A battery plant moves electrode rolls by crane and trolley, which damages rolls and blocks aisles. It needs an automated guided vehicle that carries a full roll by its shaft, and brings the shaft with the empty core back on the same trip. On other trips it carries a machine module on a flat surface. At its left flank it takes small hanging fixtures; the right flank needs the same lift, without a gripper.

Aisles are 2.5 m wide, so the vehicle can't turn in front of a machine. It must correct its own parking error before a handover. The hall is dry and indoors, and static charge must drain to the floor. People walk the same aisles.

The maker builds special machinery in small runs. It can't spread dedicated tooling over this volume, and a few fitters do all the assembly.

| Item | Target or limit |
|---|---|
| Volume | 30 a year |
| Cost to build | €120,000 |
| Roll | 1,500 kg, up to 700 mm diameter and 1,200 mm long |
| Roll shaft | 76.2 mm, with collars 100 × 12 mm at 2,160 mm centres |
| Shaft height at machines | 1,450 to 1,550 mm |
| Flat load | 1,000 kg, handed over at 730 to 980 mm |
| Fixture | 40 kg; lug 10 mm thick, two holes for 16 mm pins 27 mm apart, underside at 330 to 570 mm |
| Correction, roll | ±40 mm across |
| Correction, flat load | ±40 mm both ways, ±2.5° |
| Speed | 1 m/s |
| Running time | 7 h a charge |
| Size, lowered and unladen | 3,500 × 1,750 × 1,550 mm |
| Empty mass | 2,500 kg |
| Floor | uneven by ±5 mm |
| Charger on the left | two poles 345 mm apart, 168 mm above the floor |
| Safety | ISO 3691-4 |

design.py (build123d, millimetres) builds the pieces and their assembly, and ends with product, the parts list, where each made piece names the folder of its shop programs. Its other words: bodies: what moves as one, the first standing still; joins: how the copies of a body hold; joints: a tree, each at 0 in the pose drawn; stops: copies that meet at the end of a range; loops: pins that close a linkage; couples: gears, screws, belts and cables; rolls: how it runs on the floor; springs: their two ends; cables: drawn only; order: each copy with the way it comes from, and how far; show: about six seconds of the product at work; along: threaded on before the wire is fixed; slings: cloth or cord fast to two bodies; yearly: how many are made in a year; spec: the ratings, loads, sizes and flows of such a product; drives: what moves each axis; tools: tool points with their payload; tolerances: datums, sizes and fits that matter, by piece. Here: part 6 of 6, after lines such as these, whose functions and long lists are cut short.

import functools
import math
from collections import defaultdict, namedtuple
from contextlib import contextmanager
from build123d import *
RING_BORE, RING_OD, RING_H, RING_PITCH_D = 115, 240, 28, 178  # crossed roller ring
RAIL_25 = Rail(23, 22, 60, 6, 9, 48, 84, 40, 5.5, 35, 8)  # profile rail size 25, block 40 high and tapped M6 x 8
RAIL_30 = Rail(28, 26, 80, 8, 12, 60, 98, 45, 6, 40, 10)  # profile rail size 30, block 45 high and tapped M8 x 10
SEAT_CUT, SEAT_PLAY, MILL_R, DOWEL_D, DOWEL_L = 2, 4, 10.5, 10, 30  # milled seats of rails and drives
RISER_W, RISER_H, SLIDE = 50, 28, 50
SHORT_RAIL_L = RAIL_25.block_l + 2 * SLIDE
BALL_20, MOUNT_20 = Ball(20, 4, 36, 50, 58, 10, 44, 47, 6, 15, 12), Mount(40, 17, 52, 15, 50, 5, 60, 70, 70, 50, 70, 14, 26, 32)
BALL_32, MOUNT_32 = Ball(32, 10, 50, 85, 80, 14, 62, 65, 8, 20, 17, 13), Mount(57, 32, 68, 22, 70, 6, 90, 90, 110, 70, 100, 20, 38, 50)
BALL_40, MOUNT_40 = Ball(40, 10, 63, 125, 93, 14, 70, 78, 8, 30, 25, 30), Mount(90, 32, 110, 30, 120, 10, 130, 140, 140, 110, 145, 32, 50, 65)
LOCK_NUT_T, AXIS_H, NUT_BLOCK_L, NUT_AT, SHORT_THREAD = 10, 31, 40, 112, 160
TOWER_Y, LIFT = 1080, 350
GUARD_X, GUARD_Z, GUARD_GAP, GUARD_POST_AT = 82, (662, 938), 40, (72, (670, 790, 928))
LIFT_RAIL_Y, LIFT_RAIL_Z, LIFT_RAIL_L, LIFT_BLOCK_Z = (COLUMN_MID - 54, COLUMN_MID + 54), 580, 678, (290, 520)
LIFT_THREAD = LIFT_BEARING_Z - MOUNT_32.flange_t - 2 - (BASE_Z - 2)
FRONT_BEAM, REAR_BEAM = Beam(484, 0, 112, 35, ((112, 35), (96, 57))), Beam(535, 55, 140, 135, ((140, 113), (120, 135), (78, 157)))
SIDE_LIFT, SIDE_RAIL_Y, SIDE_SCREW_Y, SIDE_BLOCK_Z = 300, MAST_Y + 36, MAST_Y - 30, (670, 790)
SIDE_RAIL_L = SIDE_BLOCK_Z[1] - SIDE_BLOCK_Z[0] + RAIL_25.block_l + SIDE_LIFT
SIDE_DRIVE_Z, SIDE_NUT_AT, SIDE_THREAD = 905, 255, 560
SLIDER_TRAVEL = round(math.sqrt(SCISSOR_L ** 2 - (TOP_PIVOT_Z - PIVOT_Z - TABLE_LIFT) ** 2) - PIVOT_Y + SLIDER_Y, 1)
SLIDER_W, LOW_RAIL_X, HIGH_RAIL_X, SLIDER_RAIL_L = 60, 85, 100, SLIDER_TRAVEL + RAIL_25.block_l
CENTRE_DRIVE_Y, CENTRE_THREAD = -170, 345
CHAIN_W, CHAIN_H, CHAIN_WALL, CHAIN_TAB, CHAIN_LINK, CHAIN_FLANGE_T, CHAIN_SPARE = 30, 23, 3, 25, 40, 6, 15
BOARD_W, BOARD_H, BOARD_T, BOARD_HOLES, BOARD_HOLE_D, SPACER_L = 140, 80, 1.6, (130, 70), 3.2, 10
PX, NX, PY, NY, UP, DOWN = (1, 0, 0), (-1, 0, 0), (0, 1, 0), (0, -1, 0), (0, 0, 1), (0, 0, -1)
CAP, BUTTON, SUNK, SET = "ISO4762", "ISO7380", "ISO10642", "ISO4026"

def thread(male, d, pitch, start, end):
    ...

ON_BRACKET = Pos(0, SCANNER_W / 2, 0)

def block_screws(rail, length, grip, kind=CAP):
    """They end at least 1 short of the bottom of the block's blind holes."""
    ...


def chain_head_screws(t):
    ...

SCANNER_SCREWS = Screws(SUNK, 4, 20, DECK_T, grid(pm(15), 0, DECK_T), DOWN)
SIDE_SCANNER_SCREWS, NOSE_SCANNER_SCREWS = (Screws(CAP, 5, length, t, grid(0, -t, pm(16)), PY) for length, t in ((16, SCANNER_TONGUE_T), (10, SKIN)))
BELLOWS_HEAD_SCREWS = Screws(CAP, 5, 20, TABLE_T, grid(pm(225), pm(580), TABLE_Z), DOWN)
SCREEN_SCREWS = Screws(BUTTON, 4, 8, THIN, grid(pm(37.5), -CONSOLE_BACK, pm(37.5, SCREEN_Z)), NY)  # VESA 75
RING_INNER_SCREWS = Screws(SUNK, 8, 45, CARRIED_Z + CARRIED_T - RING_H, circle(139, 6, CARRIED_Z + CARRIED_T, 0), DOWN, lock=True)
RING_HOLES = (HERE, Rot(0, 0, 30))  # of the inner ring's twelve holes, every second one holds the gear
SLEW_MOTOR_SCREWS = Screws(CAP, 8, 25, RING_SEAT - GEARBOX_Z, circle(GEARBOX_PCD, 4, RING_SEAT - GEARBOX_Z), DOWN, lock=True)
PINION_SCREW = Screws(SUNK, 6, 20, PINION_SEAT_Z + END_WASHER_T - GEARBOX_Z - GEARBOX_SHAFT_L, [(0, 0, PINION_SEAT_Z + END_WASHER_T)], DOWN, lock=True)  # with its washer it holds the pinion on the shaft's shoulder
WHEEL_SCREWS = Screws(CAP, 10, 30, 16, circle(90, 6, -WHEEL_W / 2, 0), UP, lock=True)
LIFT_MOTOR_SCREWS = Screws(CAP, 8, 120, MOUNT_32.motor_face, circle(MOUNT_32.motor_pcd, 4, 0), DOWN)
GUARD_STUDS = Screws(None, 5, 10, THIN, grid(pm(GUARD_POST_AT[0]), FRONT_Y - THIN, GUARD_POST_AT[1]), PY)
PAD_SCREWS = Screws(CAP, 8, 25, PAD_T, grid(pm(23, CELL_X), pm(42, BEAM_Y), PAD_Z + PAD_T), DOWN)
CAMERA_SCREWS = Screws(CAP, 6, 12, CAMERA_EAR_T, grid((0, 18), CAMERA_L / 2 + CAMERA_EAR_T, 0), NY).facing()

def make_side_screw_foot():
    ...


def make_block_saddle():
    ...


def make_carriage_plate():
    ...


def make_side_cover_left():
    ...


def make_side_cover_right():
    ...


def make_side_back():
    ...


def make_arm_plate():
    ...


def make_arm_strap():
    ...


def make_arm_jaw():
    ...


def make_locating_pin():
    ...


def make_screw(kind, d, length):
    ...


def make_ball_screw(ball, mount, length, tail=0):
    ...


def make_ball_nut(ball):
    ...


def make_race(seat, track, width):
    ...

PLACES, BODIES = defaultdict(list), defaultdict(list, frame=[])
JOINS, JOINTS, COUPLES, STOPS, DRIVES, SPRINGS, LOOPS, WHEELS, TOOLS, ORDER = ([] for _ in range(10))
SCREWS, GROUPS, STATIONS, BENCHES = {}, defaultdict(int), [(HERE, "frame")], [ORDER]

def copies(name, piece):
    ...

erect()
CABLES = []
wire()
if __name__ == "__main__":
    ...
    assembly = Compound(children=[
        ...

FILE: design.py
        *copies("Side ball screw", make_ball_screw(BALL_20, MOUNT_20, SIDE_THREAD, 10)),  # Side ball screw
        *copies("Side ball nut", make_ball_nut(BALL_20)),  # Side ball nut
        *copies("Bearing 6002 inner ring", make_race(15, 20.4, 9)),  # Bearing 6002 inner ring
        *copies("Bearing 6002 outer ring", make_race(32, 20.5, 9)),  # Bearing 6002 outer ring
        *copies("Side screw foot", make_side_screw_foot()),  # Side screw foot
        *copies("Block saddle", make_block_saddle()),  # Block saddle
        *copies("Carriage plate", make_carriage_plate()),  # Carriage plate
        *copies("Side cover left", make_side_cover_left()),  # Side cover left
        *copies("Side back", make_side_back()),  # Side back
        *copies("Arm plate", make_arm_plate()),  # Arm plate
        *copies("Arm strap", make_arm_strap()),  # Arm strap
        *copies("Arm jaw", make_arm_jaw()),  # Arm jaw
        *copies("Locating pin", make_locating_pin()),  # Locating pin
        *copies("Side cover right", make_side_cover_right()),  # Side cover right
        *copies("Countersunk screw M4x20", make_screw(SUNK, 4, 20)),  # Countersunk screw M4x20
        *copies("Countersunk screw M6x16", make_screw(SUNK, 6, 16)),  # Countersunk screw M6x16
        *copies("Countersunk screw M6x20", make_screw(SUNK, 6, 20)),  # Countersunk screw M6x20
        *copies("Countersunk screw M6x20, thread lock", make_screw(SUNK, 6, 20)),  # Countersunk screw M6x20, thread lock
        *copies("Countersunk screw M8x30", make_screw(SUNK, 8, 30)),  # Countersunk screw M8x30
        *copies("Countersunk screw M8x35", make_screw(SUNK, 8, 35)),  # Countersunk screw M8x35
        *copies("Countersunk screw M8x45, thread lock", make_screw(SUNK, 8, 45)),  # Countersunk screw M8x45, thread lock
        *copies("Countersunk screw M10x30, thread lock", make_screw(SUNK, 10, 30)),  # Countersunk screw M10x30, thread lock
        *copies("Countersunk screw M10x45, thread lock", make_screw(SUNK, 10, 45)),  # Countersunk screw M10x45, thread lock
        *copies("Countersunk screw M10x60", make_screw(SUNK, 10, 60)),  # Countersunk screw M10x60
        *copies("Countersunk screw M12x40", make_screw(SUNK, 12, 40)),  # Countersunk screw M12x40
        *copies("Set screw M8x16, thread lock", make_screw(SET, 8, 16)),  # Set screw M8x16, thread lock
        *copies("Cap screw M3x6, thread lock", make_screw(CAP, 3, 6)),  # Cap screw M3x6, thread lock
        *copies("Cap screw M4x8", make_screw(CAP, 4, 8)),  # Cap screw M4x8
        *copies("Cap screw M4x10", make_screw(CAP, 4, 10)),  # Cap screw M4x10
        *copies("Cap screw M4x20", make_screw(CAP, 4, 20)),  # Cap screw M4x20
        *copies("Cap screw M4x30", make_screw(CAP, 4, 30)),  # Cap screw M4x30
        *copies("Cap screw M5x10, thread lock", make_screw(CAP, 5, 10)),  # Cap screw M5x10, thread lock
        *copies("Cap screw M5x12, thread lock", make_screw(CAP, 5, 12)),  # Cap screw M5x12, thread lock
        *copies("Cap screw M5x16", make_screw(CAP, 5, 16)),  # Cap screw M5x16
        *copies("Cap screw M5x20", make_screw(CAP, 5, 20)),  # Cap screw M5x20
        *copies("Cap screw M5x25", make_screw(CAP, 5, 25)),  # Cap screw M5x25
        *copies("Cap screw M5x35", make_screw(CAP, 5, 35)),  # Cap screw M5x35
        *copies("Cap screw M6x12, thread lock", make_screw(CAP, 6, 12)),  # Cap screw M6x12, thread lock
        *copies("Cap screw M6x14", make_screw(CAP, 6, 14)),  # Cap screw M6x14
        *copies("Cap screw M6x20", make_screw(CAP, 6, 20)),  # Cap screw M6x20
        *copies("Cap screw M6x25", make_screw(CAP, 6, 25)),  # Cap screw M6x25
        *copies("Cap screw M6x35", make_screw(CAP, 6, 35)),  # Cap screw M6x35
        *copies("Cap screw M6x40", make_screw(CAP, 6, 40)),  # Cap screw M6x40
        *copies("Cap screw M6x45", make_screw(CAP, 6, 45)),  # Cap screw M6x45
        *copies("Cap screw M6x50", make_screw(CAP, 6, 50)),  # Cap screw M6x50
        *copies("Cap screw M8x16, thread lock", make_screw(CAP, 8, 16)),  # Cap screw M8x16, thread lock
        *copies("Cap screw M8x20", make_screw(CAP, 8, 20)),  # Cap screw M8x20
        *copies("Cap screw M8x25", make_screw(CAP, 8, 25)),  # Cap screw M8x25
        *copies("Cap screw M8x25, thread lock", make_screw(CAP, 8, 25)),  # Cap screw M8x25, thread lock
        *copies("Cap screw M8x30", make_screw(CAP, 8, 30)),  # Cap screw M8x30
        *copies("Cap screw M8x40", make_screw(CAP, 8, 40)),  # Cap screw M8x40
        *copies("Cap screw M8x120", make_screw(CAP, 8, 120)),  # Cap screw M8x120
        *copies("Cap screw M10x30, thread lock", make_screw(CAP, 10, 30)),  # Cap screw M10x30, thread lock
        *copies("Cap screw M10x40", make_screw(CAP, 10, 40)),  # Cap screw M10x40
        *copies("Cap screw M10x50", make_screw(CAP, 10, 50)),  # Cap screw M10x50
        *copies("Cap screw M10x100", make_screw(CAP, 10, 100)),  # Cap screw M10x100
        *copies("Cap screw M12x35", make_screw(CAP, 12, 35)),  # Cap screw M12x35
        *copies("Cap screw M12x35, thread lock", make_screw(CAP, 12, 35)),  # Cap screw M12x35, thread lock
        *copies("Button screw M4x8, thread lock", make_screw(BUTTON, 4, 8)),  # Button screw M4x8, thread lock
        *copies("Button screw M5x6, thread lock", make_screw(BUTTON, 5, 6)),  # Button screw M5x6, thread lock
        *copies("Button screw M5x8, thread lock", make_screw(BUTTON, 5, 8)),  # Button screw M5x8, thread lock
        *copies("Button screw M5x10", make_screw(BUTTON, 5, 10)),  # Button screw M5x10
        *copies("Button screw M5x12", make_screw(BUTTON, 5, 12)),  # Button screw M5x12
        *copies("Button screw M5x12, thread lock", make_screw(BUTTON, 5, 12)),  # Button screw M5x12, thread lock
        *copies("Button screw M6x12, thread lock", make_screw(BUTTON, 6, 12)),  # Button screw M6x12, thread lock
        *copies("Button screw M6x16", make_screw(BUTTON, 6, 16)),  # Button screw M6x16
        *copies("Button screw M6x16, thread lock", make_screw(BUTTON, 6, 16)),  # Button screw M6x16, thread lock
        *copies("Button screw M6x20, thread lock", make_screw(BUTTON, 6, 20)),  # Button screw M6x20, thread lock
        *copies("Button screw M8x16, thread lock", make_screw(BUTTON, 8, 16)),  # Button screw M8x16, thread lock
        *copies("Button screw M8x20", make_screw(BUTTON, 8, 20)),  # Button screw M8x20
        *copies("Button screw M8x20, thread lock", make_screw(BUTTON, 8, 20)),  # Button screw M8x20, thread lock
        *copies("Button screw M10x25, thread lock", make_screw(BUTTON, 10, 25)),  # Button screw M10x25, thread lock
    ])

# ---------------------------------------------------------------- product
S235, S355, C45, ALLOY, ALU, ACETAL = "mild steel S235", "structural steel S355", "steel C45", "alloy steel 42CrMo4", "aluminium 6061-T6", "acetal (POM)"
WHITE, GREY, DARK, BLACK, ORANGE = "#e9e9e9 paint", "#a9abad paint", "#3b3b3d paint", "black paint", "#e8552d paint"
BLACKENED, NICKEL, ANODISED, BLACK_ANODISED = "blackened steel", "nickel", "aluminium", "black anodised aluminium"


def made(material, finish, *names):
    return {name: {"folder": name.lower().replace(" ", "_"), "material": material, "finish": finish} for name in names}


def bought(title, material, finish, grams, threads=()):
    return {"bought": title, "material": material, "finish": finish, "grams": round(grams), **({"threads": list(threads)} if threads else {})}


def axial(male, d, pitch, z0, z1):
    return thread(male, d, pitch, (0, 0, z0), (0, 0, z1))


def rail_set(name, rail, length):
    size, per_mm, block_grams, kn = (25, 3.2, 510, 26.5) if rail is RAIL_25 else (30, 4.5, 880, 38.7)
    title = f"profile rail and carriage {size}, standard, {length:g} long, {kn} kN"
    return {f"{name} rail": bought(title, "bearing steel", "ground steel", per_mm * length),
            f"{name} rail block": bought(title, "bearing steel", "ground steel", block_grams, block_screws(rail, 0, 0).threads(rail.deep))}


def screw_set(name, ball, mount, length, kn, nut_grams):
    title, nut = f"ball screw and nut {ball.d} x {ball.lead}, thread {length:g} long, {kn} kN" + ", with safety nut" * bool(ball.safety_nut), -mount.depth - 2
    return {f"{name} ball screw": bought(title, "bearing steel", "bright steel", 0.0056 * ball.d ** 2 * (length + mount.length / 2), [axial(True, ball.journal, nut_pitch(ball), nut - LOCK_NUT_T, nut)]),
            f"{name} ball nut": bought(title, "bearing steel", "grey steel", nut_grams)}


def nut_pitch(ball):
    return 1.5 if ball.journal > 20 else 1


def support_set(ball, mount, bearings, grams, coupling):
    j, title = ball.journal, f"flanged ball screw support unit {ball.journal}, sealed, {bearings}"
    return {f"Bearing unit {j} housing": bought(title, "steel", "blackened steel", 0.88 * grams), f"Bearing unit {j} inner rings": bought(title, "bearing steel", "ground steel", 0.12 * grams),
            f"Lock nut M{j}": bought(f"self-locking bearing nut M{j} x {nut_pitch(ball)}", "steel", "blackened steel", 2.2 * j, [axial(False, j, nut_pitch(ball), -LOCK_NUT_T, 0)]),
            f"Coupling {ball.end} to {mount.shaft}": bought(f"{coupling}, {mount.coupling_d} across, clamp hubs, bores {ball.end} and {mount.shaft}", "aluminium", "aluminium", mount.coupling_d ** 3 / 450)}


def servo_set(name, title, grams, shaft_grams, threads=(), part="shaft", part_threads=()):
    return {name: bought(title, "aluminium", "#26282b paint", grams - shaft_grams, threads), f"{name} {part}": bought(title, "steel", "bright steel", shaft_grams, part_threads)}


def panel_button(title, finish):
    return bought(title, "PA6", finish, 45, [axial(True, 22, 1.5, -34, -0.5)])


CASTOR, RING = "heavy twin swivel castor, top plate 140 x 110, two wheels 150 x 50 polyurethane, 1600 kg", "bolted crossed roller bearing 115 x 240 x 28, sealed, twelve holes a ring, static 135 kN"
WHEEL, CAMERA_NAME = "polyurethane drive wheel 250 x 80 on a steel centre, 1500 kg", "3D docking camera 24 V 8 W with status lamp"
SAFETY_SCANNER = "safety laser scanner 24 V 6 W, type 3, PL d, 270 degrees, protective field 5 m, four field sets with reference contours"
PIECES = {
    **made(S355, WHITE, "Floor plate", "Girder", "Outrigger", "Cross wall", "End plate", "Wing wall", "Post bearer", "Deck plate", "Pod stay", "Column base", "Column plate right", "Column plate left", "Foot gusset", "Arm plate", "Arm strap"),
    **made(S235, WHITE, "Corner pod", "Bumper stay", "Nose front", "Nose hood", "Hood side right", "Hood side left", "Hood link", "Front vent panel", "Rear vent panel", "Side door", "Side flap", "Tower front", "Tower back", "Side cover left", "Side cover right", "Side back", "Slide skirt", "Charge bracket", "Trim cover"),
    **made(S235, GREY, "Hood lid", "Battery lid", "Bellows sill", "Head cover", "Camera bracket", "Tower tie"),
    **made(S355, GREY, "Castor lid", "Table plate", "Table end", "Table side", "Table lug", "Lock boss", "Lift base", "Base lug", "Pivot boss", "Lug tie", "Thrust block", "Base rib", "Slider stop", "Module plate", "Guide tube", "Fork top", "Fork cheek", "Fork rib", "Inner arm", "Outer arm", "Inner brace", "Outer brace", "Drive seat"),
    **made(S235, DARK, "Cable cover", "Cradle finger", "Tower floor"),
    **made(S235, BLACK, "Console", "Console cheek", "Nose bracket", "Column liner"),
    **made(S355, DARK, "Front beam", "Rear beam", "Beam pad", "Front beam rib", "Rear beam rib", "Beam knee", "Side deck", "Boom foot", "Boom post", "Boom arm"),
    **made(C45, DARK, "Front cradle", "Rear cradle"),
    **made(S235, ORANGE, "Hatch", "Hatch guard"),
    **made(S355, BLACKENED, "Push post", "Cross bar", "Mast", "Mast bracket", "Long slide", "Lower slider", "Upper slider", "Rail riser", "Block saddle", "Switch pad", "Switch block"),
    **made(S355, NICKEL, "Beam foot", "Carriage plate"),
    **made(C45, BLACKENED, "Lift nut bracket", "Lift drive housing", "Centre drive housing", "Nut block", "Gear hub", "Spring cap", "Stop sleeve", "Lock pin"),
    **made("hardened shaft steel", "chrome", "Guide post"),
    **made(ALLOY, BLACKENED, "Pivot pin", "Slewing gear", "Slewing pinion", "Locating pin"),
    **made(ALU, WHITE, "Arm jaw"),
    **made(ALU, ANODISED, "Sight frame", "Cross slide", "Table top", "Side screw foot"),
    **made(ALU, BLACK_ANODISED, "Bumper rail", "Small drive housing", "Scanner bracket"),
    **made(ACETAL, "black plastic", "Charge insulator"),
    **made("PA12", "grey plastic", "Cable drum"),
    **made(ACETAL, "white plastic", "Charge guide", "Buffer face"),
    **made("acrylic", "black plastic", "Nose window", "Sight pane"),
    **made("copper", "tin", "Charge contact"),
    **made("galvanised steel DX51D", "zinc steel", "Control panel"),
    **made("spring steel", "blue paint", "Module spring"),
    **made("FR4", "green plastic", "Safety board"),
    **rail_set("Short", RAIL_25, SHORT_RAIL_L), **rail_set("Slider", RAIL_25, SLIDER_RAIL_L), **rail_set("Side", RAIL_25, SIDE_RAIL_L), **rail_set("Lift", RAIL_30, LIFT_RAIL_L),
    **screw_set("Short", BALL_20, MOUNT_20, SHORT_THREAD, 10.6, 300), **screw_set("Side", BALL_20, MOUNT_20, SIDE_THREAD, 10.6, 300),
    **screw_set("Lift", BALL_32, MOUNT_32, LIFT_THREAD, 47.1, 1040), **screw_set("Centre", BALL_40, MOUNT_40, CENTRE_THREAD, 74, 2500),
    **support_set(BALL_20, MOUNT_20, "pair of angular contact bearings, 7.6 kN", 390, "disc coupling 6 N m"),
    **support_set(BALL_32, MOUNT_32, "pair of 60 degree bearings 20 x 47 x 15, 23 kN", 1170, "keyed disc coupling 37 N m"),
    **support_set(BALL_40, MOUNT_40, "four 60 degree bearings 30 x 72, 91 kN", 3600, "keyed jaw coupling 160 N m"),
    "Key for shaft 17": bought("parallel key 5 x 5 x 20, form B", "steel", "bright steel", 4), "Key for shaft 25": bought("parallel key 8 x 7 x 38, form B", "steel", "bright steel", 17),
    **servo_set("Small servo", "servo motor 48 V 400 W, 1.27 N m, 3000 rpm, with CANopen driver, brake 2 N m and absolute encoder", 1900, 68),
    **servo_set("Lift servo", "servo gear motor 48 V 750 W with right-angle planetary gearbox 10:1, 22 N m at the output, brake 3.2 N m and absolute encoder", 7800, 168, LIFT_MOTOR_SCREWS.threads()),
    **servo_set("Centre servo", "servo gear motor 48 V 1500 W with planetary gearbox 20:1, 90 N m at the output, brake 8 N m and absolute encoder", 18500, 505),
    **servo_set("Slewing servo", "servo gear motor 48 V 400 W with right-angle planetary gearbox 50:1 of size 90, 57 N m at the output, CANopen driver, brake 2 N m and safe absolute encoder", 5900, 210, SLEW_MOTOR_SCREWS.threads(), part_threads=PINION_SCREW.threads()),
    **servo_set("Traction servo", "traction servo gear motor 48 V 2000 W with planetary hub reducer 32:1, 184 N m at the output, brake 10 N m and safe sine-cosine encoder", 21000, 2400, part="flange", part_threads=WHEEL_SCREWS.threads()),
    "Drive wheel centre": bought(WHEEL, "steel", "grey paint", 8400), "Drive wheel tyre": bought(WHEEL, "polyurethane rubber", "#b5482a rubber", 1700),
    "Castor plate": bought(CASTOR, "steel", "zinc steel", 1900), "Castor fork": bought(CASTOR, "steel", "zinc steel", 2400), "Castor wheel": bought(CASTOR, "polyurethane rubber", "#b5482a rubber", 2800),
    "Slewing ring outer": bought(RING, "bearing steel", "ground steel", 3971), "Slewing ring inner": bought(RING, "bearing steel", "ground steel", 2829, RING_INNER_SCREWS.at(*RING_HOLES).threads(RING_H)),
    **{f"Bearing {size} {ring} ring": {"bought": f"BEARING {size}"} for size in (6204, 6002) for ring in ("inner", "outer")},
    "Guide bush": bought("wrapped plain bush 25 x 28 x 30, bronze with PTFE lining", "bronze", "bronze", 30), "Pivot bush": bought("self-lubricating flanged bronze bush 30 x 36 x 27", "bronze", "bronze", 80),
    "Lift buffer": bought("polyurethane buffer ring 33 x 48 x 13, 90 Shore A", "polyurethane rubber", "#b5482a rubber", 15), "Table buffer": bought("rubber buffer ring 64 x 20 with steel sleeve", "rubber", "black rubber", 90),
    "Bellows": bought("lift table bellows 510 x 1220, antistatic fabric, with clamp frames", "fabric", "#0c0c0c fabric", 4200, BELLOWS_HEAD_SCREWS.threads(8)),
    "Battery": bought("lithium iron phosphate battery 51.2 V 100 Ah with protection, thermistors and management", "steel", "#2f4f7f paint", 55000),
    "Servo drive": bought("servo drive 48 V 50 A, 120 A peak, CANopen, brake output, encoder loop-through, safe torque off", "aluminium", "#33373b paint", 900),
    "Main contactor": bought("main contactor 48 V 250 A with precharge and mirror contact, coil 24 V 0.5 A", "PA6", "black plastic", 700), "Charging contactor": bought("charging contactor 60 V 100 A, coil 24 V", "PA6", "black plastic", 450),
    "Fused isolator": bought("battery isolator switch with fuse 150 A", "PA6", "#b02020 plastic", 600), "Braking resistor": bought("braking chopper with resistor 58 V 500 W", "aluminium", "aluminium", 900),
    "Fuse box": bought("fuse box 80 V, two busbars and ten ways of 16 to 63 A", "PA6", "black plastic", 800),
    "Vehicle controller": bought("vehicle controller 24 V 30 W, two CANopen lines, Ethernet", "aluminium", "#33373b paint", 1200), "Wireless unit": bought("wireless client 24 V 5 W", "ABS", "grey plastic", 300),
    "Voltage converter": bought("DC converter 48 V to 24 V 20 A", "aluminium", "aluminium", 800), "Branch fuse box": bought("fuse box 32 V, six ways of 1 to 15 A", "PA6", "black plastic", 200),
    "Safety controller": bought("safety controller 24 V 12 W, PL e, CANopen Safety, 12 pairs of inputs for contacts and four-wire mats, test pulses, four encoder inputs for safe speed and angle, six outputs", "PC", "yellow plastic", 750),
    "Safety box": bought("safe input and output box 24 V 3 W on CANopen Safety, PL e, ten keyed M12 sockets of 8 pins, each with its own pair of inputs and test pulses", "PA6", "yellow plastic", 300),
    "Guard post": bought("hexagon standoff M5 x 40, male and female", "steel", "nickel", 17, [axial(True, 5, 0.8, -GUARD_STUDS.length, 0), axial(False, 5, 0.8, GUARD_GAP, GUARD_GAP - 10)]),
    "Nut M5": {"bought": "ISO7040 M5"}, "Nut M10": {"bought": "ISO7040 M10"}, "Washer M5": {"bought": "ISO7089 M5"}, "Dowel": {"bought": f"ISO2338 {DOWEL_D}x{DOWEL_L}"},
    "End washer": bought("countersunk shaft end washer for M6, 27.5 x 5", "steel", "blackened steel", 20), "Compression limiter": bought("flanged compression limiter for M8, 11 long", "steel", "zinc steel", 5),
    "Blanking plug": bought("rubber blanking plug for a 22 mm hole", "rubber", "#e9e9e9 rubber", 7),
    "Cradle liner": bought("polyurethane strip 14 x 3, 90 Shore A, cut to length", "polyurethane rubber", "black rubber", 3), "Table pad": bought("anti-slip pad 150 x 150 x 3, friction 0.6", "rubber", "#262626 rubber", 70),
    "Chain anchor": bought("fixed end of an energy chain 24 x 17 inside", "PA6", "black plastic", 15),
    "Chain head": bought("moving end of an energy chain 24 x 17 inside", "PA6", "black plastic", 20, chain_head_screws(0).threads(CHAIN_FLANGE_T)),
    "Cable clamp": bought("cable clamp block for cables of 11 and 6", "PA6", "black plastic", 20), "Pinch edge": bought("pressure-sensitive safety edge 10 x 20, 644 long, four-wire, self-adhesive", "rubber", "black rubber", 110),
    "Head edge": bought("pressure-sensitive safety edge 10 x 26 with two corners, 87 x 189 x 87, four-wire, self-adhesive", "rubber", "#a9abad rubber", 75),
    "Board spacer": bought("hexagon standoff M3 x 10, male and female", "steel", "nickel", 2, [axial(True, 3, 0.5, -5, 0), axial(False, 3, 0.5, SPACER_L, SPACER_L - 6)]),
    "Start button": panel_button("push button 22 mm, 1 NO", "#17b86a plastic"), "Reset button": panel_button("push button 22 mm, 2 NO", "#1f4fd0 plastic"), "Mode selector": panel_button("selector switch 22 mm", "black plastic"),
    "Shoulder button": panel_button("lit mushroom stop button 22 mm, 24 V, latching, two NC contacts", "#14d878 plastic"), "Emergency stop button": panel_button("compact emergency stop switch for a 22 mm hole, latching, two NC contacts", "red plastic"),
    "Button nut": bought("panel nut M22 x 1.5", "PA6", "black plastic", 4, [axial(False, 22, 1.5, 0, 6)]),
    "Touch screen": bought("touch panel 7 inch 24 V 6 W", "aluminium", "black paint", 600, SCREEN_SCREWS.threads()), "Corner lamp": bought("LED signal lamp 24 V 2 W, green", "PC", "#14e868 plastic", 120),
    "Corner scanner": bought("laser scanner 24 V 3 W for navigation", "PC", "black plastic", 130, SCANNER_SCREWS.threads()),
    **{name: bought(SAFETY_SCANNER, "aluminium", finish, 800, SIDE_SCANNER_SCREWS.at(ON_BRACKET.inverse()).threads()) for name, finish in (("Side scanner", "#4a5052 paint"), ("Nose scanner", "black paint"))},
    "Floor code reader": bought("floor code reader 24 V 4 W", "aluminium", "#2c6b3f paint", 200),
    "Earthing strap": bought("antistatic trailing strap of conductive rubber 25 x 3, with a steel eyelet for M6", "rubber", "black rubber", 12),
    "Deck mat": bought("pressure-sensitive safety mat 2278 x 314, four-wire", "rubber", "#262626 rubber", 7000), "Bumper edge": bought("pressure-sensitive bumper edge 1500 long, four-wire, clips on a rail 30 x 8", "rubber", "black rubber", 2000),
    "Collar sensor": bought("photoelectric switch 24 V with background suppression, range set to 80", "PA6", "black plastic", 15),
    "Load cell": bought("flanged load cell 20 kN with CANopen and a switch input, compensated for moments to 500 N m", "steel", "#55595c paint", 1100, PAD_SCREWS.threads(12)), "Limit switch": bought("inductive limit switch 24 V, range 4 mm", "PA6", "yellow plastic", 15),
    "Cable bush": bought("rubber cable bush for a 20 hole, bore 13", "rubber", "black rubber", 2), "Cable sleeve": bought("rubber cable sleeve 6 x 9 x 22", "rubber", "black rubber", 1),
    "Power box": bought("distribution box 48 V and 24 V with CANopen inputs and fused outputs, 12 keyed sockets and a feed", "PA6", "#33373b plastic", 380),
    "Nose box": bought("distribution box 24 V with CANopen inputs and fused outputs, 15 keyed sockets", "PA6", "#33373b plastic", 350), "Cable lug": bought("angled crimp cable lug 25 mm2 for M8", "copper", "tin", 22),
    "Table camera": bought(CAMERA_NAME, "aluminium", "#6f7275 paint", 900, CAMERA_SCREWS.threads()), "Table camera optics": bought(CAMERA_NAME, "glass", "black plastic", 60), "Table camera lamp": bought(CAMERA_NAME, "PC", "#2ee88a plastic", 15),
    **{name: {"bought": f"{kind} M{d}x{length}"} for name, (kind, d, length) in SCREWS.items()},
}
CRADLE_STEP = REAR_BEAM.rise + REAR_BEAM.block_h - FRONT_BEAM.block_h  # a roll is carried level, with the front lift so much higher

product = {
    "name": "Battery production transfer AGV",
    "yearly": 30,
    "pieces": PIECES,
    "bodies": dict(BODIES),
    "joins": JOINS,
    "joints": JOINTS,
    "stops": STOPS,
    "loops": LOOPS,
    "couples": COUPLES,
    "springs": SPRINGS,
    "slings": [["Bellows-1", "frame", "table"]],
    "drives": DRIVES,
    "tools": TOOLS,
    "rolls": {"along": list(NY), "wheels": WHEELS},
    "cables": CABLES,
    "order": ORDER,
    "tolerances": {"together": [[wall, other] for wall in ("Tower front", "Tower back") for other in ("Column plate right", "Column plate left", "Drive seat")]},
    "show": [
        {"move": {"roll": 600}, "seconds": 1.2},
        {"move": {"front steering": 90, "rear steering": 90, "centre lift": -SLIDER_TRAVEL, "left side lift": -SIDE_LIFT, "right side lift": -SIDE_LIFT}, "seconds": 1.3},
        {"move": {"front lift": LIFT, "rear lift": LIFT - CRADLE_STEP}, "seconds": 1.3},
        {"move": {"front trim": SLIDE, "rear trim": SLIDE, "centre lift": 0}, "seconds": 1.2},
        {"move": {"table long": SLIDE, "table cross": -SLIDE, "table turn": 3, "left side lift": 0, "right side lift": 0}, "seconds": 1},
        {"move": {"front lift": 0, "rear lift": 0, "front trim": 0, "rear trim": 0, "table long": 0, "table cross": 0, "table turn": 0, "front steering": 0, "rear steering": 0}, "seconds": 1.3},
    ],
    "spec": {"size": [1572, 3152, 1402], "grams": 2200000, "volts": 51.2, "watts": 1200, "run_hours": 7},
}
